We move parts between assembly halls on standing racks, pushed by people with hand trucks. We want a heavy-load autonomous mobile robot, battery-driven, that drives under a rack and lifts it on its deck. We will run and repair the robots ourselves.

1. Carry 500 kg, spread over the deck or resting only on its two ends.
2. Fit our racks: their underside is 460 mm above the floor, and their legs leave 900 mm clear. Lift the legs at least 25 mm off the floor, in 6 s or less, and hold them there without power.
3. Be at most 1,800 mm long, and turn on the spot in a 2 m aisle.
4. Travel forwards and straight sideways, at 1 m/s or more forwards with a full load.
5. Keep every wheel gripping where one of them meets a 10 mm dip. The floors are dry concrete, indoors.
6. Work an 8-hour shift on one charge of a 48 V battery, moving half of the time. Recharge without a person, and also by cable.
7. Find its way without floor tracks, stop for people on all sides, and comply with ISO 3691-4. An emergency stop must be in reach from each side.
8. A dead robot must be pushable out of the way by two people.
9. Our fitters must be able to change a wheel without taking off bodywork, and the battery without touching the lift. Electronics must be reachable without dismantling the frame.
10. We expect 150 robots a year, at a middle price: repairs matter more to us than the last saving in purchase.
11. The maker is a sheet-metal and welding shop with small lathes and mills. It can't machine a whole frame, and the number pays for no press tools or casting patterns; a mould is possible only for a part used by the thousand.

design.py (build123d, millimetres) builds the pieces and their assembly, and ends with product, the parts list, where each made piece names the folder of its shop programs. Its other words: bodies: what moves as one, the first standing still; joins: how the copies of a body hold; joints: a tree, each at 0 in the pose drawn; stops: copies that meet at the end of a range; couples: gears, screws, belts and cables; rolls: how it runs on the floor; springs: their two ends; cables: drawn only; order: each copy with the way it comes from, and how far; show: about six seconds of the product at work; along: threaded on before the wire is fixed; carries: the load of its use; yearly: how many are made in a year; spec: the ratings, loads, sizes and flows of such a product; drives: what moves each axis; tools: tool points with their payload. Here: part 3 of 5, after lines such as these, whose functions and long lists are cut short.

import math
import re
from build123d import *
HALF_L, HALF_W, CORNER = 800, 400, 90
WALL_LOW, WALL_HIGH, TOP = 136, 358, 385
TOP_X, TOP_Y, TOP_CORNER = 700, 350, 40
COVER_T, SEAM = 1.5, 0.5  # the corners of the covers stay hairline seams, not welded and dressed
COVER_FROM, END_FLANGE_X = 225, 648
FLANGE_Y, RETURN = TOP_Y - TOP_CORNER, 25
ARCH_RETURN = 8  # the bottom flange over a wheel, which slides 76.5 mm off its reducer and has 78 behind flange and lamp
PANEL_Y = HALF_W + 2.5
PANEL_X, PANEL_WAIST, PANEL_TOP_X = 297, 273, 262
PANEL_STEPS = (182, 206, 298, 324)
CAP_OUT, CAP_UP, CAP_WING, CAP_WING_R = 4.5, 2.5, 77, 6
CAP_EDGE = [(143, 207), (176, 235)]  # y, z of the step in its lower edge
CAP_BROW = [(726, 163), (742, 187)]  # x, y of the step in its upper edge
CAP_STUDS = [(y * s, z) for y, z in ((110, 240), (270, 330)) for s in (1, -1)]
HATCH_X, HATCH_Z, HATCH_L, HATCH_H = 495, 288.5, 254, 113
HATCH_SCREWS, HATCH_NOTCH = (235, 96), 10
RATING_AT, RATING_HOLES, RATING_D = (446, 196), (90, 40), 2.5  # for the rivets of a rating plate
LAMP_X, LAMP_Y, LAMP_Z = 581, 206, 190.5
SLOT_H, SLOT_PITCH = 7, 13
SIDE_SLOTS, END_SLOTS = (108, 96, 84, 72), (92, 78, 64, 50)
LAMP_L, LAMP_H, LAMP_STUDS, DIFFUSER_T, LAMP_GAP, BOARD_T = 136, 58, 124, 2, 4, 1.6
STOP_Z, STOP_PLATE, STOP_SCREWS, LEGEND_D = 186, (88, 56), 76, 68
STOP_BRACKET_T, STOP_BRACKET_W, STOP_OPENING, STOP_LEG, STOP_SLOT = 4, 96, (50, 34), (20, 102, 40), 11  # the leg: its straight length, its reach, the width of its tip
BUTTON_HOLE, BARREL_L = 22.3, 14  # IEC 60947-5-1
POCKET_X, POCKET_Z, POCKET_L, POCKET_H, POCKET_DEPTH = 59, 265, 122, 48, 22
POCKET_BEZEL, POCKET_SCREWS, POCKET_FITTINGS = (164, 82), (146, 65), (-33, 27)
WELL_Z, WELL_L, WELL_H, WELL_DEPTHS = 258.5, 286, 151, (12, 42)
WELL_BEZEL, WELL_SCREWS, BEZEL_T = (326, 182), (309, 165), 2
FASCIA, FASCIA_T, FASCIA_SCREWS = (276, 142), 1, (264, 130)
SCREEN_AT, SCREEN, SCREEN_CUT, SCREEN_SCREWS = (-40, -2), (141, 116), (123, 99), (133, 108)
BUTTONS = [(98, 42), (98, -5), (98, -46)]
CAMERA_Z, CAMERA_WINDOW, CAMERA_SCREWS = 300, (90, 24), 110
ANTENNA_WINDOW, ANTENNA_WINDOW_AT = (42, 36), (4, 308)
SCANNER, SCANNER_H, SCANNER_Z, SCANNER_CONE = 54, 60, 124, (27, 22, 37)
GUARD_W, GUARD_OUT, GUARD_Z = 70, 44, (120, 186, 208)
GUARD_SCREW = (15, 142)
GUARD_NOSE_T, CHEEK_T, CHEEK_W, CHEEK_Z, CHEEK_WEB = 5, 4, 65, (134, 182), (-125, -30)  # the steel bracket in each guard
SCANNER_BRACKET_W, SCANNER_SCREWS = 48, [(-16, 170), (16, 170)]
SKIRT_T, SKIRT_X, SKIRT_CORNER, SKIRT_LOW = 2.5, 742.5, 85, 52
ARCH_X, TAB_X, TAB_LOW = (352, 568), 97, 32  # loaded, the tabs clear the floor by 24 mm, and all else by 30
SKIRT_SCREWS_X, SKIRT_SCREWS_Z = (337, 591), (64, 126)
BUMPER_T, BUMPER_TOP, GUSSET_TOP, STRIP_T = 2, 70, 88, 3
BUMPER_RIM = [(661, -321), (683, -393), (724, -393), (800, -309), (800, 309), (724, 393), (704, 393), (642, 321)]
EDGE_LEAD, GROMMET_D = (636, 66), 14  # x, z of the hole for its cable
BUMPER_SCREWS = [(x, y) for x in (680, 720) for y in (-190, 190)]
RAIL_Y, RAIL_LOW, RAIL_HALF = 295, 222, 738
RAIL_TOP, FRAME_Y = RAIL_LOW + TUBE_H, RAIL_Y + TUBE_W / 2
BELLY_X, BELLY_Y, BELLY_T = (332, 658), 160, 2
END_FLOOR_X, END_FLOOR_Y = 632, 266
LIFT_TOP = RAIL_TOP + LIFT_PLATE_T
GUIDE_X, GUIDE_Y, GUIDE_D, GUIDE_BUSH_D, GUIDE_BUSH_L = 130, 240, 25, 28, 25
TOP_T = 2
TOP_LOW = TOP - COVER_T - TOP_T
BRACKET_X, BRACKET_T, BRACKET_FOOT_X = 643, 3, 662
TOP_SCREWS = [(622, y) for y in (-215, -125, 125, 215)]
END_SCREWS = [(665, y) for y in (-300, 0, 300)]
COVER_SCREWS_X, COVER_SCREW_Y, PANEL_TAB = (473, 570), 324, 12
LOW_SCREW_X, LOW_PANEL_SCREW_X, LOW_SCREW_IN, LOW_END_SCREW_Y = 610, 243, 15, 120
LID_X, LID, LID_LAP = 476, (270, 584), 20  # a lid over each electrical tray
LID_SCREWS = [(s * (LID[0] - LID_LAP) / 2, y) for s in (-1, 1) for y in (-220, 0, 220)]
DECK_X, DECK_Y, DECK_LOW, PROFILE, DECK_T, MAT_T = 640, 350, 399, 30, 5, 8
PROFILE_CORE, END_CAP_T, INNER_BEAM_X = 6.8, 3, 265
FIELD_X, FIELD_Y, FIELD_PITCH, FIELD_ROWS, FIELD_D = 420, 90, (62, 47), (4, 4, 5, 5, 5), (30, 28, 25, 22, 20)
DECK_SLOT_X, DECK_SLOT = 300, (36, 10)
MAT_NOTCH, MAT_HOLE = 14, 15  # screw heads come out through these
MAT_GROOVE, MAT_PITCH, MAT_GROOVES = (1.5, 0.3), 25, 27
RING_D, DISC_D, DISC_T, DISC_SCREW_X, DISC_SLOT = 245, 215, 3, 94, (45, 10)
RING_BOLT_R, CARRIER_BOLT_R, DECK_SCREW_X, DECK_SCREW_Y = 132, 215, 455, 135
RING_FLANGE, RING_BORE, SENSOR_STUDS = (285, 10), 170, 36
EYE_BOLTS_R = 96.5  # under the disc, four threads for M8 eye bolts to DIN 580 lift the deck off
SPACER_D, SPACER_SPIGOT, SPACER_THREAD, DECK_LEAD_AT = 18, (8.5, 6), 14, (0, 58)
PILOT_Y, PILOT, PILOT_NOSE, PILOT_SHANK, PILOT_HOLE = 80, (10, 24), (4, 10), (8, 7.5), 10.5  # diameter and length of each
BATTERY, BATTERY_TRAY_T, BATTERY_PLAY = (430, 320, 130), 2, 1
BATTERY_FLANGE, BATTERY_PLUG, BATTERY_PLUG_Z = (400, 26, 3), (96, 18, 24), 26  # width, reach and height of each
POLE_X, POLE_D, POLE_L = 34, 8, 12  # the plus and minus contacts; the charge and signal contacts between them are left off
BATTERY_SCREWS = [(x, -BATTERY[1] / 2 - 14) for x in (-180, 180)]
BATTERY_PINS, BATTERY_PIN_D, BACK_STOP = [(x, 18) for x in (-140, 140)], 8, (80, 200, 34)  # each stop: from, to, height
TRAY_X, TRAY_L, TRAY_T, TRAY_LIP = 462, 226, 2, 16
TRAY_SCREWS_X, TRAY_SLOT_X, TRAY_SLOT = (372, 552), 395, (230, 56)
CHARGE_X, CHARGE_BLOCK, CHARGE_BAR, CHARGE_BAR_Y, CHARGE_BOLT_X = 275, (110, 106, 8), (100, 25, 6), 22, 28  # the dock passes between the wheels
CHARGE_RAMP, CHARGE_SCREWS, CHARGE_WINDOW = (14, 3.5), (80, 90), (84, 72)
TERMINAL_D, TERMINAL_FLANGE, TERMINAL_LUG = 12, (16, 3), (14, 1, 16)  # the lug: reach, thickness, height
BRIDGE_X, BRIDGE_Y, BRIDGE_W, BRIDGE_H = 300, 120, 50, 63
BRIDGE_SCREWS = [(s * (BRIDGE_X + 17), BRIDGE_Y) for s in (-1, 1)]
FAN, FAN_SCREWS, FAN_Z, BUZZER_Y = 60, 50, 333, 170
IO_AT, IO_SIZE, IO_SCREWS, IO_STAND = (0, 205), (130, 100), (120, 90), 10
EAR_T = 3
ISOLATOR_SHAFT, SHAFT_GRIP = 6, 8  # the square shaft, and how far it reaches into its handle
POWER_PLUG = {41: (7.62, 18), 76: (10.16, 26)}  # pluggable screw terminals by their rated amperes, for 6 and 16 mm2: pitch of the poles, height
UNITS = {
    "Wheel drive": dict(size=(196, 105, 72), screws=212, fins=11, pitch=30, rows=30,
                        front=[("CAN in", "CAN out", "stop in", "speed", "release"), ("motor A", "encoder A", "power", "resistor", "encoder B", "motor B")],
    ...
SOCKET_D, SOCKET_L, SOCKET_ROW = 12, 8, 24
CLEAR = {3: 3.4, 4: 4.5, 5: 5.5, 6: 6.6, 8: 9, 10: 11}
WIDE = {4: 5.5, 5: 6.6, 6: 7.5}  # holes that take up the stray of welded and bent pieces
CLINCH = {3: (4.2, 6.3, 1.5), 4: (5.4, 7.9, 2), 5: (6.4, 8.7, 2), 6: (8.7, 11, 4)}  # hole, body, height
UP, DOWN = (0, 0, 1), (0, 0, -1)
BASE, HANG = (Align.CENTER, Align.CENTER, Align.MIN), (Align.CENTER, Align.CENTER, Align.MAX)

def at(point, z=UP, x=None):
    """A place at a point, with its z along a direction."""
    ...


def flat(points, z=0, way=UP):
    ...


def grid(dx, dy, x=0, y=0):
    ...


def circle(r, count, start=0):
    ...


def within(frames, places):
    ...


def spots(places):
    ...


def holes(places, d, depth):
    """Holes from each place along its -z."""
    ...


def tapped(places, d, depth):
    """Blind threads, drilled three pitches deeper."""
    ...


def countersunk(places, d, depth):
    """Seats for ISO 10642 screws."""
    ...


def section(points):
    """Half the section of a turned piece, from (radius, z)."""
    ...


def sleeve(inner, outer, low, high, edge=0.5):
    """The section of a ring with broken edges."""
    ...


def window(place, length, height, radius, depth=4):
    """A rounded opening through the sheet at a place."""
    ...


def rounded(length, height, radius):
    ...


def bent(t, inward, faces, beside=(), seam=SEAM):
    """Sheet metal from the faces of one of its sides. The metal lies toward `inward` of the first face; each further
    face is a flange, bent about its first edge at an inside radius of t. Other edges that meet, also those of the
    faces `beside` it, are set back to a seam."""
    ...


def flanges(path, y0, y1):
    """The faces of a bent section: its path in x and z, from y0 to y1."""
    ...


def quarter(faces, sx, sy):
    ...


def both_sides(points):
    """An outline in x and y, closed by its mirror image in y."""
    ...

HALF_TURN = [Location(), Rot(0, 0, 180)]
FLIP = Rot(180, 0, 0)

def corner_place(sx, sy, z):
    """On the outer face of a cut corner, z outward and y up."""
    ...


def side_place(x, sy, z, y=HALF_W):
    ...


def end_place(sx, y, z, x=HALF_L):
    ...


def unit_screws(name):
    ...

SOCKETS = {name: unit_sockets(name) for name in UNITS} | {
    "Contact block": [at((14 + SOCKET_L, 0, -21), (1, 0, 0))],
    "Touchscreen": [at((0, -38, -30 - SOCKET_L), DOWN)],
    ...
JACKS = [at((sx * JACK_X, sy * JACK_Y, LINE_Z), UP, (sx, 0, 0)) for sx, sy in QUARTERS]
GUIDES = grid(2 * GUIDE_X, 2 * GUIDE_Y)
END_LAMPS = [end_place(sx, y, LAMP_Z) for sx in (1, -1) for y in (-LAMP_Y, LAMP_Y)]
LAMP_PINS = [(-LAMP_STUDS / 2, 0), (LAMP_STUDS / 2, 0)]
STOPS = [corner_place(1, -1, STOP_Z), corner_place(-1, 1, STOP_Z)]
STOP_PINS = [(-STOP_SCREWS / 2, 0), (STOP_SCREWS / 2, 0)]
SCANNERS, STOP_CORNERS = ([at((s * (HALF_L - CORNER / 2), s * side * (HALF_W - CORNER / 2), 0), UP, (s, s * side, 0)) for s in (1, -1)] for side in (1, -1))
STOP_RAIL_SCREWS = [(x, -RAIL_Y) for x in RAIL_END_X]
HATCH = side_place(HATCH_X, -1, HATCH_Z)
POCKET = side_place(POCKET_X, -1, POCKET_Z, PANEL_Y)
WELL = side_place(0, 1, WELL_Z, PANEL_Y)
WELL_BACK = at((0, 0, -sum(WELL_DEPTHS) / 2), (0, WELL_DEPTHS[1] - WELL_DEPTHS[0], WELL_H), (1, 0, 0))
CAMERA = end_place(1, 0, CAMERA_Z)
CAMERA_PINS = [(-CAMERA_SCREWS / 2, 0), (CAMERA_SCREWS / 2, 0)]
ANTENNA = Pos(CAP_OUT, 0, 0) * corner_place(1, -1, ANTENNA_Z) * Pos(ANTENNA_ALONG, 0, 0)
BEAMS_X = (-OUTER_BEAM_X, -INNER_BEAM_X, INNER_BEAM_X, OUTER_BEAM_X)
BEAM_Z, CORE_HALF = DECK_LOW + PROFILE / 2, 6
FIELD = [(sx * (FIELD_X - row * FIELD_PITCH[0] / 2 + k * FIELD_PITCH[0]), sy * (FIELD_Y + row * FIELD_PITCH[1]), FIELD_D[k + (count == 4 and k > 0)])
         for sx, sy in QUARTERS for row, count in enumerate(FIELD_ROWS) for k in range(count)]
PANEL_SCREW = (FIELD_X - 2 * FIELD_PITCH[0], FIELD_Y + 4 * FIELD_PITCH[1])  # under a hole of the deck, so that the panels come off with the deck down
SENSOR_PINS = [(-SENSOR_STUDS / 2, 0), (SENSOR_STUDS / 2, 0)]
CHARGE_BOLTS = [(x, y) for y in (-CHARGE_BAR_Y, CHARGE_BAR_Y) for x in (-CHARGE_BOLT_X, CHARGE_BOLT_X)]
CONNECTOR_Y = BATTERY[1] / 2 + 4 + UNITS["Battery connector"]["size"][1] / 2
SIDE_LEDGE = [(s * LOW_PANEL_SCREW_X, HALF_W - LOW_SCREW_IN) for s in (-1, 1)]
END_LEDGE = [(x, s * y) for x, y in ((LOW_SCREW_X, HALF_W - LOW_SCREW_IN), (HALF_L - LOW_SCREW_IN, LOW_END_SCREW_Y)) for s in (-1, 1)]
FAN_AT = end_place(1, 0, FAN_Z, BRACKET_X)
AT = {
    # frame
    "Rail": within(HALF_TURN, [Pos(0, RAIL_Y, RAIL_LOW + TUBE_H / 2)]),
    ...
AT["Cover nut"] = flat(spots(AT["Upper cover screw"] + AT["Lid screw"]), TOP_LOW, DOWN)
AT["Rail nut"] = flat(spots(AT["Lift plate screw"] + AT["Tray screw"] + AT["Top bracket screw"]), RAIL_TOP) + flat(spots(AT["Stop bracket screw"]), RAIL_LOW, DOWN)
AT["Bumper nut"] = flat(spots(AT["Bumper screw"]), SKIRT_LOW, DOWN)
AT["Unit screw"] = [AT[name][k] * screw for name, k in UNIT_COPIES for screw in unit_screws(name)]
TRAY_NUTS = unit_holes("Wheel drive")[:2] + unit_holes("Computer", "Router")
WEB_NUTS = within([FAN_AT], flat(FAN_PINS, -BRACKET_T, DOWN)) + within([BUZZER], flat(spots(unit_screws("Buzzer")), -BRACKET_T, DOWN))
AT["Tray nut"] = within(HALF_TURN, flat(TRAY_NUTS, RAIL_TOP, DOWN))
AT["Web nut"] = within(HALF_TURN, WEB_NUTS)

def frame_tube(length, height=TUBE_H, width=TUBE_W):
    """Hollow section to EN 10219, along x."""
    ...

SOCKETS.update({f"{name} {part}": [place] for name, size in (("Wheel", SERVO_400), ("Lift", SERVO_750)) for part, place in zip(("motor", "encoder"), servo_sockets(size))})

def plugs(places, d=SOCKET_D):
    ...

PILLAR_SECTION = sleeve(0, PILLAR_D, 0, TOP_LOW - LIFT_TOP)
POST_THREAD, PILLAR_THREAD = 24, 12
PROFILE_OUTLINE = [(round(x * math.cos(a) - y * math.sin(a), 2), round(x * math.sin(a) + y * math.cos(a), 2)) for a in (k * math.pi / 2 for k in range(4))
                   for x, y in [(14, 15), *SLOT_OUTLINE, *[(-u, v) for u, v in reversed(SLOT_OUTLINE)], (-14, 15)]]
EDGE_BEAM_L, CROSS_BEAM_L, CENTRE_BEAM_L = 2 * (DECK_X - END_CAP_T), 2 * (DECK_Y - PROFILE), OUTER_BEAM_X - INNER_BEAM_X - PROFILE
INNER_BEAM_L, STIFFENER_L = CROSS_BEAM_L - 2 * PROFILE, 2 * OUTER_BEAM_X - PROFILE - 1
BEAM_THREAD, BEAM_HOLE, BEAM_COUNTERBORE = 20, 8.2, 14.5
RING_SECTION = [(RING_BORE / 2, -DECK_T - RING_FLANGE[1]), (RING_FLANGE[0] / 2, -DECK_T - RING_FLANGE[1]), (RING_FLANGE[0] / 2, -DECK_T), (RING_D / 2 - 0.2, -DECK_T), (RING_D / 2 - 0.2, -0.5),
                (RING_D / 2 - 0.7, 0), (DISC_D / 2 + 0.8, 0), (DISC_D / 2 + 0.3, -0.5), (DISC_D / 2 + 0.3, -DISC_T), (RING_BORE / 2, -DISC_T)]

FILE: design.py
def beam(length, screws_x=(), threaded=False):
    """30 x 30 slotted profile along x. Screws pass it from -y into the core of the next one."""
    with BuildPart() as p:
        with BuildSketch(Plane.YZ):
            Polygon(*PROFILE_OUTLINE, align=None)
            Circle(PROFILE_CORE / 2, mode=Mode.SUBTRACT)
        extrude(amount=length / 2, both=True)
        if screws_x:
            mouths = [side_place(x, -1, 0, PROFILE / 2) for x in screws_x]
            holes(mouths, BEAM_HOLE, PROFILE)
            holes(mouths, BEAM_COUNTERBORE, PROFILE / 2 - CORE_HALF)
        if threaded:
            holes([end_place(s, 0, 0, length / 2) for s in (-1, 1)], 8, BEAM_THREAD)
    return p.part


def make_edge_beam():
    return beam(EDGE_BEAM_L, BEAMS_X)


def make_cross_beam():
    return beam(CROSS_BEAM_L, [0], True)


def make_inner_beam():
    with BuildPart() as p:
        add(beam(INNER_BEAM_L, [0], True))
        holes(flat([(-PILOT_Y, 0)], PROFILE / 2), PILOT_HOLE, PROFILE)
    return p.part


def make_deck_stiffener():
    """A steel tube inside each edge beam carries the deck's ends: 500 kg on them alone bends them down 5 mm, of the 11 that they have."""
    with BuildPart() as p:
        add(frame_tube(STIFFENER_L, PROFILE, PROFILE))
        holes([side_place(s * INNER_BEAM_X, 1, 0, PROFILE / 2) for s in (-1, 1)], BEAM_HOLE, PROFILE)
    return p.part


def make_centre_beam():
    return beam(CENTRE_BEAM_L, threaded=True)


def make_beam_cap():
    with BuildPart() as p:
        with BuildSketch():
            RectangleRounded(PROFILE, PROFILE, 2)
        extrude(amount=END_CAP_T)
        Cylinder(PROFILE_CORE / 2 + 0.04, 6, align=HANG)
    return p.part


def make_slot_nut():
    with BuildPart() as p:
        with BuildSketch(Plane.YZ):
            half = [(3.9, -0.8), (3.9, -2.2), (7.8, -2.2), (7.8, -5), (4.6, -8.2)]
            Polygon(*half, *[(-y, z) for y, z in reversed(half)], align=None)
        extrude(amount=8, both=True)
        holes([Location()], 6, 9)
    return p.part


def deck_outline(opening):
    with BuildSketch() as s:
        RectangleRounded(2 * DECK_X, 2 * DECK_Y, 2)
        Circle(opening / 2, mode=Mode.SUBTRACT)
        for d in FIELD_D:
            with Locations(*[(x, y) for x, y, size in FIELD if size == d]):
                Circle(d / 2, mode=Mode.SUBTRACT)
        with GridLocations(2 * DECK_SLOT_X, 0, 2, 1):
            SlotOverall(*DECK_SLOT, rotation=90, mode=Mode.SUBTRACT)
    return s.sketch


def make_deck_plate():
    with BuildPart() as p:
        extrude(deck_outline(RING_D), DECK_T)
        countersunk(flat(spots(AT["Deck screw"] + AT["Carrier screw"]), DECK_T), 6, DECK_T)
    return p.part


def make_deck_mat():
    """Anti-slip rubber, grooved along its length."""
    width, depth = MAT_GROOVE
    with BuildPart() as p:
        extrude(deck_outline(RING_D + 5), MAT_T)
        with BuildSketch():
            with PolarLocations(RING_BOLT_R - MAT_NOTCH, 8):
                SlotCenterToCenter(2 * MAT_NOTCH, MAT_NOTCH)
            with PolarLocations(CARRIER_BOLT_R, 8):
                Circle(MAT_HOLE / 2)
        extrude(amount=MAT_T, mode=Mode.SUBTRACT)
        with BuildSketch(Plane.XY.offset(MAT_T)):
            with GridLocations(0, MAT_PITCH, 1, MAT_GROOVES):
                Rectangle(2 * DECK_X, width)
        extrude(amount=-depth, mode=Mode.SUBTRACT)
    return p.part


def make_deck_ring():
    with BuildPart() as p:
        revolve(section(RING_SECTION), Axis.Z)
        holes(flat(circle(RING_BOLT_R, 8), -DECK_T), 6, RING_FLANGE[1])
        holes(flat(circle(DISC_SCREW_X, 2), -DISC_T), 5, 15)
        holes(flat(circle(EYE_BOLTS_R, 4, 45), -DISC_T), 8, 15)
    return p.part


def make_deck_disc():
    with BuildPart() as p:
        with BuildSketch():
            Circle(DISC_D / 2)
            SlotOverall(*DISC_SLOT, rotation=90, mode=Mode.SUBTRACT)
        extrude(amount=DISC_T)
        holes(flat(circle(DISC_SCREW_X, 2), DISC_T), CLEAR[5], DISC_T)
        holes(flat(SENSOR_PINS, DISC_T), 3, DISC_T)
    return p.part


def make_load_sensor():
    with BuildPart() as p:
        Box(SENSOR_STUDS + 10, 16, EAR_T, align=HANG)
        Box(20, 44, 20, align=HANG)
        plugs(SOCKETS["Load sensor"], 9)
        holes(flat(SENSOR_PINS), CLEAR[3], EAR_T)
    return p.part


# ================================================================ covers
def panel_tab():
    """The tab that a side panel and a quarter cover each reach in to their common screw: the corners of its tip, and its root."""
    x, y = PANEL_SCREW[0] - PANEL_TAB, PANEL_SCREW[1] - PANEL_TAB
    return [(x + 2 * PANEL_TAB, y), (x, y), (x - FLANGE_Y + y, FLANGE_Y)]


def quarter_faces():
    """Side wall, cut corner, their shoulders, and the top and bottom flanges."""
    x, y, u, v = HALF_L - CORNER, HALF_W - CORNER, TOP_X - TOP_CORNER, TOP_Y - TOP_CORNER
    arch = ARCH_X[0] + 4  # the bottom flange leaves the side skirt free to come out
    return [
        [(COVER_FROM, HALF_W, WALL_LOW), (x, HALF_W, WALL_LOW), (x, HALF_W, WALL_HIGH), (COVER_FROM, HALF_W, WALL_HIGH)],
        [(COVER_FROM, HALF_W, WALL_HIGH), (x, HALF_W, WALL_HIGH), (u, TOP_Y, TOP), (COVER_FROM, TOP_Y, TOP)],
        [(COVER_FROM, TOP_Y, TOP), (u, TOP_Y, TOP), (TOP_X, v, TOP), (PANEL_SCREW[0] + PANEL_TAB, v, TOP), *((*corner, TOP) for corner in panel_tab()), (COVER_FROM, v, TOP)],
        [(arch, HALF_W, WALL_LOW), (x - 4, HALF_W, WALL_LOW), (x - 4, HALF_W - RETURN, WALL_LOW), (ARCH_X[1], HALF_W - RETURN, WALL_LOW),
         (ARCH_X[1], HALF_W - ARCH_RETURN, WALL_LOW), (arch, HALF_W - ARCH_RETURN, WALL_LOW)],
        [(x, HALF_W, WALL_LOW), (x, HALF_W, WALL_HIGH), (HALF_L, y, WALL_HIGH), (HALF_L, y, WALL_LOW)],
        [(x, HALF_W, WALL_HIGH), (HALF_L, y, WALL_HIGH), (TOP_X, v, TOP), (u, TOP_Y, TOP)],
    ]


def end_faces():
    y, v = HALF_W - CORNER, FLANGE_Y
    return [
        [(HALF_L, -y, WALL_LOW), (HALF_L, y, WALL_LOW), (HALF_L, y, WALL_HIGH), (HALF_L, -y, WALL_HIGH)],
        [(HALF_L, -y, WALL_HIGH), (HALF_L, y, WALL_HIGH), (TOP_X, v, TOP), (TOP_X, -v, TOP)],
        [(TOP_X, -v, TOP), (TOP_X, v, TOP), (END_FLANGE_X, v, TOP), (END_FLANGE_X, -v, TOP)],
        [(HALF_L, 6 - y, WALL_LOW), (HALF_L, y - 6, WALL_LOW), (HALF_L - RETURN, y - 6, WALL_LOW), (HALF_L - RETURN, 6 - y, WALL_LOW)],
    ]


def lamp_slots(place, lengths, outward):
    """Four slots, square and flush at the end toward the corner, and the holes of the lamp's studs."""
    for k, length in enumerate(lengths):
        y = (k - 1.5) * SLOT_PITCH
        window(place * Pos(outward * (lengths[0] - length) / 2, y), length, SLOT_H, SLOT_H / 2)
        window(place * Pos(outward * (lengths[0] / 2 - SLOT_H), y), 2 * SLOT_H, SLOT_H, 1)
    holes(within([place], flat(LAMP_PINS)), 3, COVER_T)


def quarter_cover(sy):
    with BuildPart() as p:
        add(bent(COVER_T, (0, -sy, 0), quarter(quarter_faces(), 1, sy), end_faces()))
        lamp_slots(side_place(LAMP_X, sy, LAMP_Z), SIDE_SLOTS, -sy)
        holes(flat([(x, sy * COVER_SCREW_Y) for x in COVER_SCREWS_X] + [(PANEL_SCREW[0], sy * PANEL_SCREW[1])], TOP), WIDE[5], COVER_T)
        holes(flat([(LOW_SCREW_X, sy * (HALF_W - LOW_SCREW_IN))], WALL_LOW, DOWN), WIDE[5], COVER_T)
    return p.part


def stop_cover():
    with BuildPart() as p:
        add(quarter_cover(-1))
        holes(STOPS[:1], 48, COVER_T)
        holes(within(STOPS[:1], flat(STOP_PINS)), WIDE[4], COVER_T)
    return p.part


def make_stop_cover():
    with BuildPart() as p:
        add(stop_cover())
        window(corner_place(1, -1, ANTENNA_WINDOW_AT[1]) * Pos(ANTENNA_WINDOW_AT[0], 0), *ANTENNA_WINDOW, 2)
        holes(within([side_place(RATING_AT[0], -1, RATING_AT[1])], flat(grid(*RATING_HOLES))), RATING_D, COVER_T)
    return p.part

def make_hatch_cover():
    with BuildPart() as p:
        add(stop_cover())
        window(HATCH, HATCH_L, HATCH_H, 8)
        holes([HATCH * Pos(0, HATCH_H / 2)], HATCH_NOTCH, COVER_T)  # to prise the hatch out
    return p.part


def make_scanner_cover():
    with BuildPart() as p:
        add(quarter_cover(1))
        window(corner_place(1, 1, SCANNER_Z + SCANNER_H / 2), CHEEK_W + 3, SCANNER_H + 6, 2)
    return p.part


def make_end_cover():
    with BuildPart() as p:
        add(bent(COVER_T, (-1, 0, 0), end_faces(), quarter_faces() + quarter(quarter_faces(), 1, -1)))
        for place, outward in zip(END_LAMPS, (-1, 1)):
            lamp_slots(place, END_SLOTS, outward)
        window(CAMERA, *CAMERA_WINDOW, 8)
        holes(within([CAMERA], flat(CAMERA_PINS)) + [end_place(1, y, z) for y, z in CAP_STUDS], CLEAR[4], COVER_T)
        holes(flat(END_SCREWS, TOP) + flat(END_LEDGE[2:], WALL_LOW, DOWN), WIDE[5], COVER_T)
    return p.part


def make_front_cap():
    """It follows the end cover's faces, CAP_OUT further out and CAP_UP higher."""
    x, y, high, low, wing = HALF_L + CAP_OUT, HALF_W - CORNER, WALL_HIGH + CAP_UP, CAP_EDGE[1][1], CAP_WING / math.sqrt(2)
    slope = lambda u, v: (u, v, high + (x - u) * (TOP - WALL_HIGH) / (HALF_L - TOP_X))
    crease = slope(CAP_BROW[1][0], y)
    edge = [(y, low), *reversed(CAP_EDGE)]
    brow = [crease, *(slope(u, v) for u, v in reversed(CAP_BROW))]
    corner = [[(x, y, low), (x, y, high), (x - wing, y + wing, high), (x - wing, y + wing, low)], [(x, y, high), (x - wing, y + wing, high), crease]]
    with BuildPart() as p:
        add(bent(COVER_T, (-1, 0, 0), [
            [(x, -y, high), (x, y, high), *((x, v, z) for v, z in edge), *((x, -v, z) for v, z in reversed(edge))],
            [(x, -y, high), (x, y, high), *brow, *((u, -v, z) for u, v, z in reversed(brow))],
            *corner, *quarter(corner, 1, -1)]))
        fillet([min(p.edges(), key=lambda e: (e.center() - Vector(x - wing, s * (y + wing), low)).length) for s in (-1, 1)], CAP_WING_R)
        holes([end_place(1, v, z, x) for v, z in CAP_STUDS], 4, COVER_T)
    return p.part


def make_rear_cap():
    with BuildPart() as p:
        add(make_front_cap())
        window(CAMERA * Pos(0, 0, CAP_OUT), *CAMERA_WINDOW, 8)
        holes([ANTENNA], 14, COVER_T)
    return p.part


def side_panel():
    low, high, top = WALL_LOW - COVER_T, WALL_HIGH + COVER_T, TOP + COVER_T
    edge = [(PANEL_X, low), *zip((PANEL_X, PANEL_WAIST, PANEL_WAIST, PANEL_X), PANEL_STEPS), (PANEL_X, high)]
    across = lambda a, b: [(-a[0], *a[1:]), a, b, (-b[0], *b[1:])]
    brow = (PANEL_TOP_X, TOP_Y + PANEL_Y - HALF_W, top)
    tip = (PANEL_SCREW[0] + PANEL_TAB, PANEL_SCREW[1] + PANEL_TAB)
    tab = [brow[:2], (PANEL_TOP_X, sum(tip) - PANEL_TOP_X), tip, *panel_tab()]
    with BuildPart() as p:
        add(bent(COVER_T, (0, -1, 0), [
            [*((x, PANEL_Y, z) for x, z in edge), *((-x, PANEL_Y, z) for x, z in reversed(edge))],
            across((PANEL_X, PANEL_Y, high), brow),
            [(-PANEL_TOP_X, *brow[1:]), *((x, y, top) for x, y in tab), *((-x, y, top) for x, y in tab[:0:-1])],
            across((PANEL_X, PANEL_Y, low), (PANEL_X, HALF_W - RETURN, low))]))
        holes(flat([(s * PANEL_SCREW[0], PANEL_SCREW[1]) for s in (-1, 1)], top), WIDE[5], COVER_T)
        holes(flat(SIDE_LEDGE, low, DOWN), WIDE[5], COVER_T)
    return p.part


def make_socket_panel():
    place = HALF_TURN[1] * POCKET
    with BuildPart() as p:
        add(side_panel())
        window(place, POCKET_L + 9, POCKET_H + 9, 4)
        holes(within([place], flat(grid(*POCKET_SCREWS))), CLINCH[4][0], COVER_T)
    return p.part


def make_control_panel():
    with BuildPart() as p:
        add(side_panel())
        window(WELL, WELL_L + 9, WELL_H + 9, 4)
        holes(within([WELL], flat(grid(*WELL_SCREWS))), CLINCH[4][0], COVER_T)
    return p.part


def plate(size, t, radius, screws=(), d=0, opening=None):
    """A rounded plate with screw holes and an opening."""
    with BuildPart() as p:
        with BuildSketch():
            RectangleRounded(*size, radius)
            if opening:
                RectangleRounded(*opening, 1, mode=Mode.SUBTRACT)
        extrude(amount=t)
        if screws:
            holes(flat(screws, t), d, t)
    return p.part


def make_hatch():
    return plate((HATCH_L - 1, HATCH_H - 1), COVER_T, 7.5, grid(*HATCH_SCREWS), WIDE[5])


def make_hatch_frame():
    return plate((HATCH_L + 30, HATCH_H + 18), SKIRT_T, 6, grid(*HATCH_SCREWS), CLINCH[5][0], (HATCH_L - 40, HATCH_H - 30))


def make_pocket_bezel():
    return plate(POCKET_BEZEL, BEZEL_T, 6, grid(*POCKET_SCREWS), CLEAR[4], (POCKET_L, POCKET_H))


def make_control_bezel():
    return plate(WELL_BEZEL, BEZEL_T, 6, grid(*WELL_SCREWS), CLEAR[4], (WELL_L, WELL_H))


def well(length, height, depths):
    """A shallow box behind a bezel; its back lies at two depths, below and above."""
    back = [(x, y, -depths[y > 0]) for x, y in grid(length, height)]
    return bent(COVER_T, DOWN, [back, *([a, b, (*b[:2], 0), (*a[:2], 0)] for a, b in zip(back, back[1:] + back[:1]))])


def make_pocket_well():
    with BuildPart() as p:
        add(well(POCKET_L, POCKET_H, (POCKET_DEPTH, POCKET_DEPTH)))
        holes(flat([(x, 0) for x in POCKET_FITTINGS], -POCKET_DEPTH), BUTTON_HOLE, COVER_T)
    return p.part


def console_openings(frame, t):
    window(frame * Pos(*SCREEN_AT), *SCREEN_CUT, 1, 2)
    holes(within([frame], flat(BUTTONS)), BUTTON_HOLE, t)
    holes(within([frame], flat(grid(*SCREEN_SCREWS, *SCREEN_AT))), CLEAR[3], t)


def make_control_well():
    with BuildPart() as p:
        add(well(WELL_L, WELL_H, WELL_DEPTHS))
        console_openings(WELL_BACK, COVER_T)
        holes(within([WELL_BACK], flat(grid(*FASCIA_SCREWS))), CLINCH[3][0], COVER_T)
    return p.part


def make_fascia():
    with BuildPart() as p:
        add(plate(FASCIA, FASCIA_T, 3, grid(*FASCIA_SCREWS), CLEAR[3]))
        console_openings(Pos(0, 0, FASCIA_T), FASCIA_T)
    return p.part


def make_stop_plate():
    with BuildPart() as p:
        add(plate(STOP_PLATE, COVER_T, 4, STOP_PINS, CLEAR[4]))
        holes(flat([(0, 0)], COVER_T), BUTTON_HOLE, COVER_T)
    return p.part


def make_stop_bracket():
    """Pushed along its slots against the cover, and screwed under the rail: it takes a blow on the button, and holds the cover's corner."""
    (straight, reach, tip), half = STOP_LEG, STOP_BRACKET_W / 2
    leg = both_sides([(-COVER_T, half), (-straight, half), (-reach, tip / 2)])
    behind = [at((-COVER_T, y, STOP_Z), (1, 0, 0), (0, 1, 0)) for y in (0, -STOP_SCREWS / 2, STOP_SCREWS / 2)]
    with BuildPart() as p:
        add(bent(STOP_BRACKET_T, DOWN, [[(x, y, RAIL_LOW) for x, y in leg], *flanges([(-COVER_T, RAIL_LOW), (-COVER_T, STOP_Z - STOP_PLATE[1] / 2)], -half, half)]))
        window(behind[0], *STOP_OPENING, 6, STOP_BRACKET_T)
        holes(behind[1:], 4, STOP_BRACKET_T)
        for screw in within([STOP_CORNERS[0].inverse()], flat(STOP_RAIL_SCREWS, RAIL_LOW)):
            window(Pos(screw.position), STOP_SLOT, CLEAR[6], CLEAR[6] / 2, STOP_BRACKET_T)
    return p.part


def make_stop_legend():
    with BuildPart() as p:
        with BuildSketch():
            Circle(LEGEND_D / 2)
            Rectangle(*STOP_PLATE, mode=Mode.INTERSECT)
            Circle(BUTTON_HOLE / 2, mode=Mode.SUBTRACT)
        extrude(amount=0.5)
    return p.part


def make_diffuser():
    return plate((LAMP_L, LAMP_H), DIFFUSER_T, 3, LAMP_PINS, CLEAR[3])


def make_lamp_frame():
    return plate((LAMP_L, LAMP_H), LAMP_GAP, 3, LAMP_PINS, 3.6, (SIDE_SLOTS[0] + 2, LAMP_H - 10))


def make_lamp_board():
    return plate((LAMP_L, LAMP_H), BOARD_T, 3, LAMP_PINS, 3.2)


def make_side_skirt():
    y, top, out = FRAME_Y + SKIRT_T, WALL_LOW, HALF_W - COVER_T
    edge = [(TAB_X - 3, TAB_LOW), (TAB_X, TAB_LOW + 3), (TAB_X, SKIRT_LOW), (ARCH_X[0], SKIRT_LOW), (ARCH_X[0], top)]
    with BuildPart() as p:
        add(bent(SKIRT_T, (0, -1, 0), [[*((x, y, z) for x, z in edge), *((-x, y, z) for x, z in reversed(edge))],
                                       [(-ARCH_X[0], y, top), (ARCH_X[0], y, top), (ARCH_X[0], out, top), (-ARCH_X[0], out, top)]]))
        holes([side_place(s * SKIRT_SCREWS_X[0], 1, z, y) for s in (-1, 1) for z in SKIRT_SCREWS_Z], WIDE[5], SKIRT_T)
        holes(flat(SIDE_LEDGE, top, DOWN), CLINCH[5][0], SKIRT_T)
    return p.part


def end_skirt_faces():
    """The nose with its ledge, a corner wall, and the side wall with its ledge."""
    x, y, top = SKIRT_X, FRAME_Y + SKIRT_T, WALL_LOW + COVER_T
    wall = lambda a, b: [(*a, SKIRT_LOW), (*a, top), (*b, top), (*b, SKIRT_LOW)]
    nose, knee, tail, ledge = (x, y - SKIRT_CORNER), (x - SKIRT_CORNER, y), (ARCH_X[1], y), x - SKIRT_CORNER - 14
    return ([wall((x, -nose[1]), nose), *flanges([(x, top), (HALF_L - 4, top)], 14 - nose[1], nose[1] - 14)], [wall(nose, knee)],
            [wall(knee, tail), [(*tail, top), (ledge, y, top), (ledge, HALF_W - 4, top), (tail[0], HALF_W - 4, top)]])


def make_end_skirt():
    """Its two side plates are stitch-welded to it from inside, which leaves a seam at each knee."""
    nose, corner, side = end_skirt_faces()
    with BuildPart() as p:
        add(bent(SKIRT_T, (-1, 0, 0), [*nose, *corner, *quarter(corner, 1, -1)], side + quarter(side, 1, -1), 0))
        holes(flat(END_LEDGE[2:], WALL_LOW + COVER_T, DOWN), CLINCH[5][0], SKIRT_T)
    return p.part


def skirt_side_plate(sy):
    _, corner, side = end_skirt_faces()
    with BuildPart() as p:
        add(bent(SKIRT_T, (0, -sy, 0), quarter(side, 1, sy), quarter(corner, 1, sy), 0))
        holes([side_place(SKIRT_SCREWS_X[1], sy, z, FRAME_Y + SKIRT_T) for z in SKIRT_SCREWS_Z], WIDE[5], SKIRT_T)
        holes(flat([END_LEDGE[sy > 0]], WALL_LOW + COVER_T, DOWN), CLINCH[5][0], SKIRT_T)
    return p.part


def make_stop_skirt():
    return skirt_side_plate(-1)


def make_scanner_skirt():
    with BuildPart() as p:
        add(skirt_side_plate(1))
        holes([side_place(EDGE_LEAD[0], 1, EDGE_LEAD[1], FRAME_Y + SKIRT_T)], GROMMET_D, SKIRT_T)
    return p.part


def make_bumper_tray():
    low = SKIRT_LOW - BUMPER_T
    tops = [GUSSET_TOP] + [BUMPER_TOP] * (len(BUMPER_RIM) - 1)
    back = [(BUMPER_RIM[-1][0], END_FLOOR_Y), (BELLY_X[1] + 4, END_FLOOR_Y - 20)]
    with BuildPart() as p:
        add(bent(BUMPER_T, UP, [[(x, y, low) for x, y in BUMPER_RIM + back],
                                *([(*a, low), (*b, low), (*b, v), (*a, u)] for a, b, u, v in zip(BUMPER_RIM, BUMPER_RIM[1:], tops, tops[1:]))]))
        holes(flat(BUMPER_SCREWS, SKIRT_LOW), WIDE[6], BUMPER_T)
    return p.part


def make_bumper_gusset():
    with BuildPart() as p:
        with BuildSketch():
            Polygon((0, 0), (84, 0), (84, BUMPER_TOP - SKIRT_LOW - 2), (0, GUSSET_TOP - SKIRT_LOW), align=None)
        extrude(amount=BUMPER_T)
    return p.part


def make_safety_edge():
    """A flat switch strip round the bumper's rim."""
    rim = [Vector(p) for p in BUMPER_RIM[1:]]
    out = [Vector((b - a).Y, -(b - a).X).normalized() for a, b in zip(rim, rim[1:])]
    outer = [p + (u + v) * (STRIP_T / (1 + u.dot(v))) for p, u, v in zip(rim, out[:1] + out, out + out[-1:])]
    with BuildPart() as p:
        with BuildSketch(Plane.XY.offset(SKIRT_LOW - BUMPER_T)):
            Polygon(*outer, *reversed(rim), align=None)
        extrude(amount=BUMPER_TOP - SKIRT_LOW + BUMPER_T - 1)
    return p.part


def make_top_plate():
    with BuildPart() as p:
        with BuildSketch():
            Rectangle(2 * TOP_X - 24, 2 * TOP_Y - 16)
            chamfer(vertices(), TOP_CORNER)
            with GridLocations(2 * LID_X, 0, 2, 1):
                RectangleRounded(LID[0] - 2 * LID_LAP, LID[1] - 2 * LID_LAP, 10, mode=Mode.SUBTRACT)
        extrude(amount=TOP_T)
        holes(flat(spots(JACKS), TOP_T), 62, TOP_T)
        holes(flat(GUIDES, TOP_T), GUIDE_D + 5, TOP_T)
        holes(flat([DECK_LEAD_AT], TOP_T), GROMMET_D, TOP_T)  # for the load sensor's cable
        holes(flat(spots(AT["Top screw"]), TOP_T), WIDE[5], TOP_T)
        holes(flat(spots(AT["Cover nut"]), TOP_T), CLINCH[5][0], TOP_T)
    return p.part


def make_service_lid():
    """With the deck hoisted off by its eye bolts, it opens a tray's drives and controllers from above."""
    return plate(LID, COVER_T, 30, LID_SCREWS, WIDE[5])


def make_top_bracket():
    web, foot = flanges([(BRACKET_X, TOP_LOW), (BRACKET_X, RAIL_TOP + BRACKET_T), (BRACKET_FOOT_X + 14, RAIL_TOP + BRACKET_T)], -FRAME_Y + 6, FRAME_Y - 6)
    with BuildPart() as p:
        add(bent(BRACKET_T, (-1, 0, 0), [web, foot, *flanges([(BRACKET_X, TOP_LOW), (TOP_SCREWS[0][0] - 14, TOP_LOW)], -FRAME_Y + 6, FRAME_Y - 6)]))
        holes(flat(TOP_SCREWS, TOP_LOW), CLINCH[5][0], BRACKET_T)
        holes(AT["Top bracket screw"][:2], WIDE[6], BRACKET_T)
        holes([FAN_AT], FAN - 4, BRACKET_T)
        holes(WEB_NUTS, CLINCH[4][0], BRACKET_T)
    return p.part


def make_pillar():
    with BuildPart() as p:
        revolve(section(PILLAR_SECTION), Axis.Z)
        tapped([FLIP, Pos(0, 0, TOP_LOW - LIFT_TOP)], 5, PILLAR_THREAD)
    return p.part


# ================================================================ sensors and controls
SCANNER_HOLES = [at((-SCANNER / 2, y, z), (-1, 0, 0)) for y, z in SCANNER_SCREWS]
SCANNER_BRACKET_HOLES = [SCANNERS[0].inverse() * place for place in AT["Scanner bracket screw"][:2]]


def make_scanner():
    with BuildPart() as p:
        with BuildSketch(Plane.XY.offset(SCANNER_Z)):
            RectangleRounded(SCANNER, SCANNER, 5)
        extrude(amount=SCANNER_H)
        plugs(SOCKETS["Scanner"].values())
        holes(SCANNER_HOLES, 4, 10)
    return p.part


def make_scanner_window():
    wide, narrow, height = SCANNER_CONE
    with BuildPart() as p:
        with Locations((0, 0, SCANNER_Z)):
            Cone(narrow, wide, height, align=HANG)
        fillet(p.edges().sort_by(Axis.Z)[0], 4)
    return p.part


def make_scanner_bracket():
    x, top = -SCANNER / 2, RAIL_LOW - CHEEK_T
    with BuildPart() as p:
        add(bent(BRACKET_T, (-1, 0, 0), flanges([(x, SCANNER_Z + 30), (x, top), (x - 72, top)], -SCANNER_BRACKET_W / 2, SCANNER_BRACKET_W / 2)))
        holes([at((x, y, z), (1, 0, 0)) for y, z in SCANNER_SCREWS], CLEAR[4], BRACKET_T)
        holes(SCANNER_BRACKET_HOLES, WIDE[5], BRACKET_T)  # also to aim the scanner
    return p.part


def make_guard_bracket():
    """Welded under the rail, between two cheeks; the scanner's bracket is screwed to it."""
    back, front = CHEEK_WEB
    with BuildPart() as p:
        with BuildSketch(Plane.XY.offset(RAIL_LOW)):
            with Locations(((back + front) / 2, 0)):
                Rectangle(front - back, CHEEK_W - 2 * CHEEK_T)
        extrude(amount=-CHEEK_T)
        holes(SCANNER_BRACKET_HOLES, 5, BRACKET_T + CHEEK_T)
    return p.part


def make_guard_cheek():
    """It passes the scanner without touching it, carries the guard and backs its nose."""
    (back, front), (low, high), nose = CHEEK_WEB, CHEEK_Z, GUARD_OUT - GUARD_NOSE_T
    with BuildPart() as p:
        with BuildSketch(Plane.XZ):
            Polygon((back, RAIL_LOW), (front, RAIL_LOW), (front, RAIL_LOW - 14), (-4, high), (nose, high), (nose, low), (-60, low), (back, RAIL_LOW - 26), align=None)
        extrude(amount=CHEEK_T / 2, both=True)
        holes([side_place(GUARD_SCREW[0], 1, GUARD_SCREW[1], CHEEK_T / 2)], 4, CHEEK_T)
    return p.part


def make_scanner_guard():
    low, brow, top = GUARD_Z
    with BuildPart() as p:
        with BuildSketch(Plane.XZ):
            Polygon((SEAM, low), (GUARD_OUT - 4, low), (GUARD_OUT, low + 14), (GUARD_OUT, brow), (SEAM, top), align=None)
        extrude(amount=GUARD_W / 2, both=True)
        fillet([e for e in p.edges() if e.center().X > 1 and e.center().Z > low + 1 and abs(e.center().Y) > 1], 7)
        with BuildSketch(Plane.XZ):
            Polygon((0, low), (GUARD_OUT - 8, low), (GUARD_OUT - GUARD_NOSE_T, low + 14), (GUARD_OUT - GUARD_NOSE_T, brow - 3), (0, top - 5), align=None)
        extrude(amount=CHEEK_W / 2 + 0.1, both=True, mode=Mode.SUBTRACT)
        holes([side_place(GUARD_SCREW[0], s, GUARD_SCREW[1], GUARD_W / 2) for s in (-1, 1)], CLEAR[4], 6)
    return p.part


def make_depth_camera():
    with BuildPart() as p:
        with BuildSketch():
            SlotOverall(CAMERA_SCREWS + 16, CAMERA_WINDOW[1] + 6)
        extrude(amount=-26)
        with Locations((-30, 0, 0), (0, 0, 0), (30, 0, 0)):
            Cylinder(7, 1, align=BASE)
        plugs(SOCKETS["Depth camera"])
        holes(flat(CAMERA_PINS), 4, 9)
    return p.part


def make_antenna_base():
    with BuildPart() as p:
        with BuildSketch():
            RectangleRounded(38, 38, 8)
        extrude(amount=3)
        Cylinder(5, 10, align=HANG)
    return p.part


def make_antenna_dome():
    with BuildPart() as p:
        with Locations((0, 0, 3)):
            Cone(11, 9, 14, align=BASE)
        fillet(p.edges().sort_by(Axis.Z)[-1], 2)
    return p.part


def barrel():
    """The M22 x 1 barrel of a panel fitting."""
    Cylinder(11, BARREL_L, align=HANG)


def make_stop_button():
    with BuildPart() as p:
        barrel()
        revolve(section([(0, 0), (14.5, 0), (14.5, 9), (12, 9), (12, 14), (20, 15), (20, 26), (0, 26)]), Axis.Z)
        fillet(p.edges().sort_by(Axis.Z)[-1], 6)
    return p.part


def make_start_button():
    with BuildPart() as p:
        barrel()
        revolve(section([(0, 0), (14.5, 0), (14.5, 10), (13.5, 11), (11.5, 11), (11.5, 13), (0, 13)]), Axis.Z)
    return p.part


def make_key_switch():
    with BuildPart() as p:
        barrel()
        revolve(section([(0, 0), (14.5, 0), (14.5, 10), (13.5, 11), (10, 11), (10, 20), (0, 20)]), Axis.Z)
        with Locations((0, 0, 20)):
            Box(2, 9, 8, align=HANG, mode=Mode.SUBTRACT)
    return p.part


def make_isolator_handle():
    """It comes off the isolator's shaft with its panel, and only in the off position."""
    with BuildPart() as p:
        barrel()
        extrude(rounded(40, 40, 4), 5)
        Cylinder(12, 11, align=BASE)
        extrude(rounded(36, 8, 4).moved(Pos(-2, -2, 11) * Rot(0, 0, 40)), 11)
        with Locations((0, 0, -BARREL_L)):
            Box(ISOLATOR_SHAFT + 0.1, ISOLATOR_SHAFT + 0.1, SHAFT_GRIP + 3, align=BASE, mode=Mode.SUBTRACT)
    return p.part


def make_charging_socket():
    with BuildPart() as p:
        barrel()
        extrude(rounded(36, 36, 4), 3)
        Cylinder(15, 16, align=BASE)
        holes(flat([(0, 0)], 16), 23, 8)
        holes(flat(circle(6, 3, 90), 8), 4, 6)
    return p.part


def make_socket_nut():
    with BuildPart() as p:
        revolve(section(sleeve(22, 29, -6, 0)), Axis.Z)
    return p.part


def panel_block(size, depth, sockets):
    """The part of a fitting behind the panel: its collar screws onto the barrel."""
    with BuildPart() as p:
        Cylinder(15, 13, align=HANG)
        extrude(rounded(size, size, 4).moved(Pos(0, 0, -13)), 13 - depth)
        plugs(sockets, 10)
        holes([Location()], 22, 13.5)
    return p.part


def make_contact_block():
    return panel_block(28, 28, SOCKETS["Contact block"])


def make_touchscreen():
    with BuildPart() as p:
        extrude(rounded(*SCREEN, 4), 8)
        chamfer(p.faces().sort_by(Axis.Z)[-1].edges(), 1.5)
        extrude(rounded(SCREEN_CUT[0] - 1, SCREEN_CUT[1] - 1, 1), -30)
        with Locations((0, 9, 8)):
            Box(100, 66, 1, align=HANG, mode=Mode.SUBTRACT)
        with Locations(*[(x, -38, 8) for x in (-36, -12, 12, 36)]):  # function keys
            Box(17, 11, 0.6, align=BASE)
        plugs(SOCKETS["Touchscreen"])
        holes(flat(grid(*SCREEN_SCREWS), 0, DOWN), 3, 6.5)
    return p.part


def make_screen_glass():
    with BuildPart() as p:
        with Locations((0, 9, 8)):
            Box(100, 66, 1, align=HANG)
    return p.part


# ================================================================ electrics
def poles(y, z, mode):
    with Locations(*[side_place(s * POLE_X, 1, z, y) for s in (-1, 1)]):
        Cylinder(POLE_D / 2, POLE_L, align=HANG, mode=mode)


def make_battery():
    """Its live contacts are finger-proof sockets, sunk in its plug. Its two locating pins find the tray's stops and hold its back down, 8 mm before the plug enters the connector."""
    length, width, height = BATTERY
    with BuildPart() as p:
        extrude(rounded(length, width, 8), height)
        chamfer(p.faces().sort_by(Axis.Z)[0].edges(), 2)
        with Locations((0, -width / 2, height / 2)):  # handle
            Box(160, 56, 14)
        with Locations((0, -width / 2 - 9, height / 2)):
            Box(136, 18, 14, mode=Mode.SUBTRACT)
        extrude(rounded(BATTERY_FLANGE[0], 2 * BATTERY_FLANGE[1], 6).moved(Pos(0, -width / 2)), BATTERY_FLANGE[2])
        with Locations((0, (width + BATTERY_PLUG[1]) / 2, BATTERY_PLUG_Z)):
            Box(*BATTERY_PLUG)
        poles(width / 2 + BATTERY_PLUG[1], BATTERY_PLUG_Z, Mode.SUBTRACT)
        with Locations(*[side_place(x, 1, z, width / 2) for x, z in BATTERY_PINS]):
            Cylinder(BATTERY_PIN_D / 2, 16, align=BASE)
        with Locations(*[side_place(x, 1, z, width / 2 + 16) for x, z in BATTERY_PINS]):
            Cone(BATTERY_PIN_D / 2, 2, 6, align=BASE)
        holes(flat(BATTERY_SCREWS, BATTERY_FLANGE[2]), WIDE[6], BATTERY_FLANGE[2])
    return p.part


def power_header(place, amperes, count):
    """One cut corner keys it."""
    pitch, height = POWER_PLUG[amperes]
    with BuildSketch(Plane(place)) as s:
        Rectangle(count * pitch + 2, height)
        chamfer(s.vertices().group_by(Axis.Y)[-1].sort_by(Axis.X)[-1], 4)
    return s.sketch


def make_unit(name):
    """A bought unit on a mounting flange, with its sockets and cooling fins."""
    unit = UNITS[name]
    length, width, height = unit["size"]
    with BuildPart() as p:
        extrude(rounded(unit["screws"] + 10, width - 8, 3), EAR_T)
        extrude(rounded(length, width, 3), height)
        if "fins" in unit:
            with Locations(*[(0, s * (width / 4 + 6), height) for s in (-1, 1)]):
                with GridLocations(length / (unit["fins"] + 1), 0, unit["fins"], 1):
                    Box(length / (unit["fins"] + 1) / 2, width / 2 - 10, 6, align=HANG, mode=Mode.SUBTRACT)
        power = unit.get("power", {})
        plugs([place for label, place in SOCKETS[name].items() if label not in power])
        for label, rating in power.items():
            extrude(power_header(SOCKETS[name][label], *rating), -SOCKET_L)
        holes(unit_screws(name), CLEAR[4], EAR_T)
    return p.part


def make_isolator():
    """It stands on the rail, so that the heavy cables stay with the frame."""
    with BuildPart() as p:
        add(make_unit("Isolator"))
        Box(ISOLATOR_SHAFT, ISOLATOR_SHAFT, PANEL_Y - POCKET_DEPTH - BARREL_L + SHAFT_GRIP - FRAME_Y, align=BASE)
    return p.part


def make_battery_connector():
    width, reach, height = BATTERY_PLUG
    with BuildPart() as p:
        add(make_unit("Battery connector"))
        with Locations((0, (BATTERY[1] + reach) / 2 - CONNECTOR_Y, BATTERY_TRAY_T + BATTERY_PLUG_Z)):  # its pins, which are dead without the battery, float in this mouth
            Box(width + 2 * BATTERY_PLAY, reach, height + 2 * BATTERY_PLAY, mode=Mode.SUBTRACT)
        poles(BATTERY[1] / 2 + reach - CONNECTOR_Y, BATTERY_TRAY_T + BATTERY_PLUG_Z, Mode.ADD)
    return p.part


def make_fan():
    with BuildPart() as p:
        extrude(rounded(FAN, FAN, 4), 25)
        holes(flat([(0, 0)], 25), FAN - 3, 25)
        Cylinder(13, 25, align=BASE)
        with PolarLocations(0, 3):
            Box(FAN - 2, 3, 2, align=BASE)
        with Locations((0, 0, 14)):
            with PolarLocations(19.5, 7):
                Box(15, 16, 1.2, rotation=(50, 0, 0))
        plugs(SOCKETS["Fan"], 8)
        holes(flat(grid(FAN_SCREWS, FAN_SCREWS), 25), CLEAR[4], 25)
    return p.part


def make_electrical_tray():
    x0, x1, y = TRAY_X - TRAY_L / 2, TRAY_X + TRAY_L / 2, FRAME_Y - 4
    lips = [face for x in (x0, x1) for face in flanges([(x, 0), (x, TRAY_LIP)], -y, y)]
    with BuildPart() as p:
        add(bent(TRAY_T, UP, [*flanges([(x0, 0), (x1, 0)], -y, y), *lips]))
        window(Pos(TRAY_SLOT_X, 0, 0) * Rot(0, 0, 90), *TRAY_SLOT, 14)
        holes(flat(spots(AT["Tray screw"][:4]), TRAY_T), WIDE[6], TRAY_T)
        holes(flat(TRAY_NUTS, TRAY_T), CLINCH[4][0], TRAY_T)
    return p.part


def make_cable_bridge():
    """Carries the harness over the lift's cross shafts; its slots take cable ties."""
    half = [(BRIDGE_X, BRIDGE_H), (BRIDGE_X, BRACKET_T), (BRIDGE_X + 28, BRACKET_T)]
    top, *leg = flanges([(-BRIDGE_X, BRIDGE_H), *half], -BRIDGE_W / 2, BRIDGE_W / 2)
    with BuildPart() as p:
        add(bent(BRACKET_T, DOWN, [top, *leg, *quarter(leg, -1, 1)]))
        with BuildSketch(Plane.XY.offset(BRIDGE_H)):
            with GridLocations(110, BRIDGE_W - 16, 6, 2):
                SlotOverall(10, 4)
        extrude(amount=-BRACKET_T, mode=Mode.SUBTRACT)
        holes(flat([(x, 0) for x, _ in BRIDGE_SCREWS], BRACKET_T), CLEAR[5], BRACKET_T)
    return p.part


def make_slot_edging():
    """Rubber trim round the slot in a tray."""
    length, width = TRAY_SLOT
    with BuildPart() as p:
        extrude(rounded(length + 6, width + 6, 17).moved(Pos(0, 0, -1.5)), TRAY_T + 3)
        extrude(rounded(length + 6, width + 6, 17), TRAY_T, mode=Mode.SUBTRACT)
        extrude(rounded(length, width, 14), TRAY_T)
        window(Location(), length - 4, width - 4, 12, 5)
    return p.part


def grommet(t):
    """Pushed in until its tapered bead springs out behind the sheet."""
    r = GROMMET_D / 2
    with BuildPart() as p:
        revolve(section([(r - 2, -1.5), (r - 0.5, -1.5), (r + 0.8, 0), (r, 0), (r, t), (r + 2, t), (r + 2, t + 1.5), (r - 2, t + 1.5)]), Axis.Z)
    return p.part


def make_terminal_lug():
    reach, t, height = TERMINAL_LUG
    with BuildPart() as p:
        with BuildSketch():
            SlotCenterPoint((reach / 2, 0), (reach, 0), 12)
            Circle(3.2, mode=Mode.SUBTRACT)
        extrude(amount=t)
        with Locations((reach, 0, 0)):
            Cylinder(3.5, height, align=BASE)
    return p.part


def make_charge_block():
    with BuildPart() as p:
        add(plate(CHARGE_BLOCK[:2], CHARGE_BLOCK[2], 6, grid(*CHARGE_SCREWS), CLEAR[4]))
        holes(flat(CHARGE_BOLTS, CHARGE_BLOCK[2]), TERMINAL_D + 0.2, CHARGE_BLOCK[2])
    return p.part


TERMINAL_SECTION = [(CLEAR[6] / 2, 0), (TERMINAL_D / 2 - 0.3, 0), (TERMINAL_D / 2, 0.3), (TERMINAL_D / 2, CHARGE_BLOCK[2]), (TERMINAL_FLANGE[0] / 2, CHARGE_BLOCK[2]),
                    (TERMINAL_FLANGE[0] / 2, CHARGE_BLOCK[2] + TERMINAL_FLANGE[1]), (CLEAR[6] / 2, CHARGE_BLOCK[2] + TERMINAL_FLANGE[1])]


def make_terminal_sleeve():
    """The bolt clamps bar, sleeve and lug, copper on copper; the flange only hangs them in the block."""
    with BuildPart() as p:
        revolve(section(TERMINAL_SECTION), Axis.Z)
    return p.part


def make_charge_bar():
    """Its ends are ramps for the dock's sprung contacts."""
    (length, width, t), (run, rise) = CHARGE_BAR, CHARGE_RAMP
    with BuildPart() as p:
        add(plate((length, width), t, 8))
        with BuildSketch(Plane.XZ):
            Polygon((length / 2 - run, t), (length / 2, t - rise), (length / 2, t), align=None)
            mirror(about=Plane.YZ)
        extrude(amount=width, both=True, mode=Mode.SUBTRACT)
        countersunk(flat([(s * CHARGE_BOLT_X, 0) for s in (-1, 1)], t), 6, t)
    return p.part

def make_earthing_strap():
    """Conductive rubber that trails on the floor."""
    with BuildPart() as p:
        add(bent(2, DOWN, flanges([(12, 0), (-14, 0), (-54, 1.3 - SKIRT_LOW)], -10, 10)))
        holes([Location()], CLEAR[4], 2)
    return p.part


def make_interface_board():
    return plate(IO_SIZE, BOARD_T, 3, grid(*IO_SCREWS), 3.2)


def make_board_pillar():
    with BuildPart() as p:
        with BuildSketch():
            RegularPolygon(2.75, 6, major_radius=False)
        extrude(amount=IO_STAND)
        Cylinder(1.5, 6, align=HANG)
        holes(flat([(0, 0)], IO_STAND), 3, 7)
    return p.part


# ================================================================ standard fasteners
# Screws that go into no nylon ring carry a locking patch (DIN 267-28), which is not drawn
def hexagon_socket(z, across, depth):
    extrude(Face(Wire.make_polygon([(x, y, z) for x, y in circle(across / math.sqrt(3), 6)])), -depth, mode=Mode.SUBTRACT)


def shank(d, length):
    return [(0, -length), (0.4 * d, -length), (d / 2, 0.1 * d - length)]


def cap_screw(d, length):
    """ISO 4762"""
    head, key = {3: (5.5, 2.5), 4: (7, 3), 5: (8.5, 4), 6: (10, 5), 8: (13, 6), 10: (16, 8)}[d]
    with BuildPart() as p:
        revolve(section([*shank(d, length), (d / 2, 0), (head / 2, 0), (head / 2, 0.9 * d), (head / 2 - 0.1 * d, d), (0, d)]), Axis.Z)
        hexagon_socket(d, key, 0.55 * d)
    return p.part


def button_screw(d, length):
    """ISO 7380"""
    head, key = {3: (5.7, 2), 4: (7.6, 2.5), 5: (9.5, 3), 6: (10.5, 4), 8: (14, 5)}[d]
    with BuildPart() as p:
        with BuildSketch(Plane.XZ):
            with BuildLine():
                Polyline((0.2 * head + 0.1 * d, 0.55 * d), (0, 0.55 * d), *shank(d, length), (d / 2, 0), (head / 2, 0), (head / 2, 0.08 * d))
                RadiusArc((head / 2, 0.08 * d), (0.2 * head + 0.1 * d, 0.55 * d), -0.6 * head)
            make_face()
        revolve(axis=Axis.Z)
        hexagon_socket(0.55 * d, key, 0.35 * d)
    return p.part


def sunk_screw(d, length):
    """ISO 10642"""
    with BuildPart() as p:
        revolve(section([*shank(d, length), (d / 2, -0.62 * d), (1.12 * d, 0), (0, 0)]), Axis.Z)
        hexagon_socket(0, {5: 3, 6: 4}[d], 0.4 * d)
    return p.part
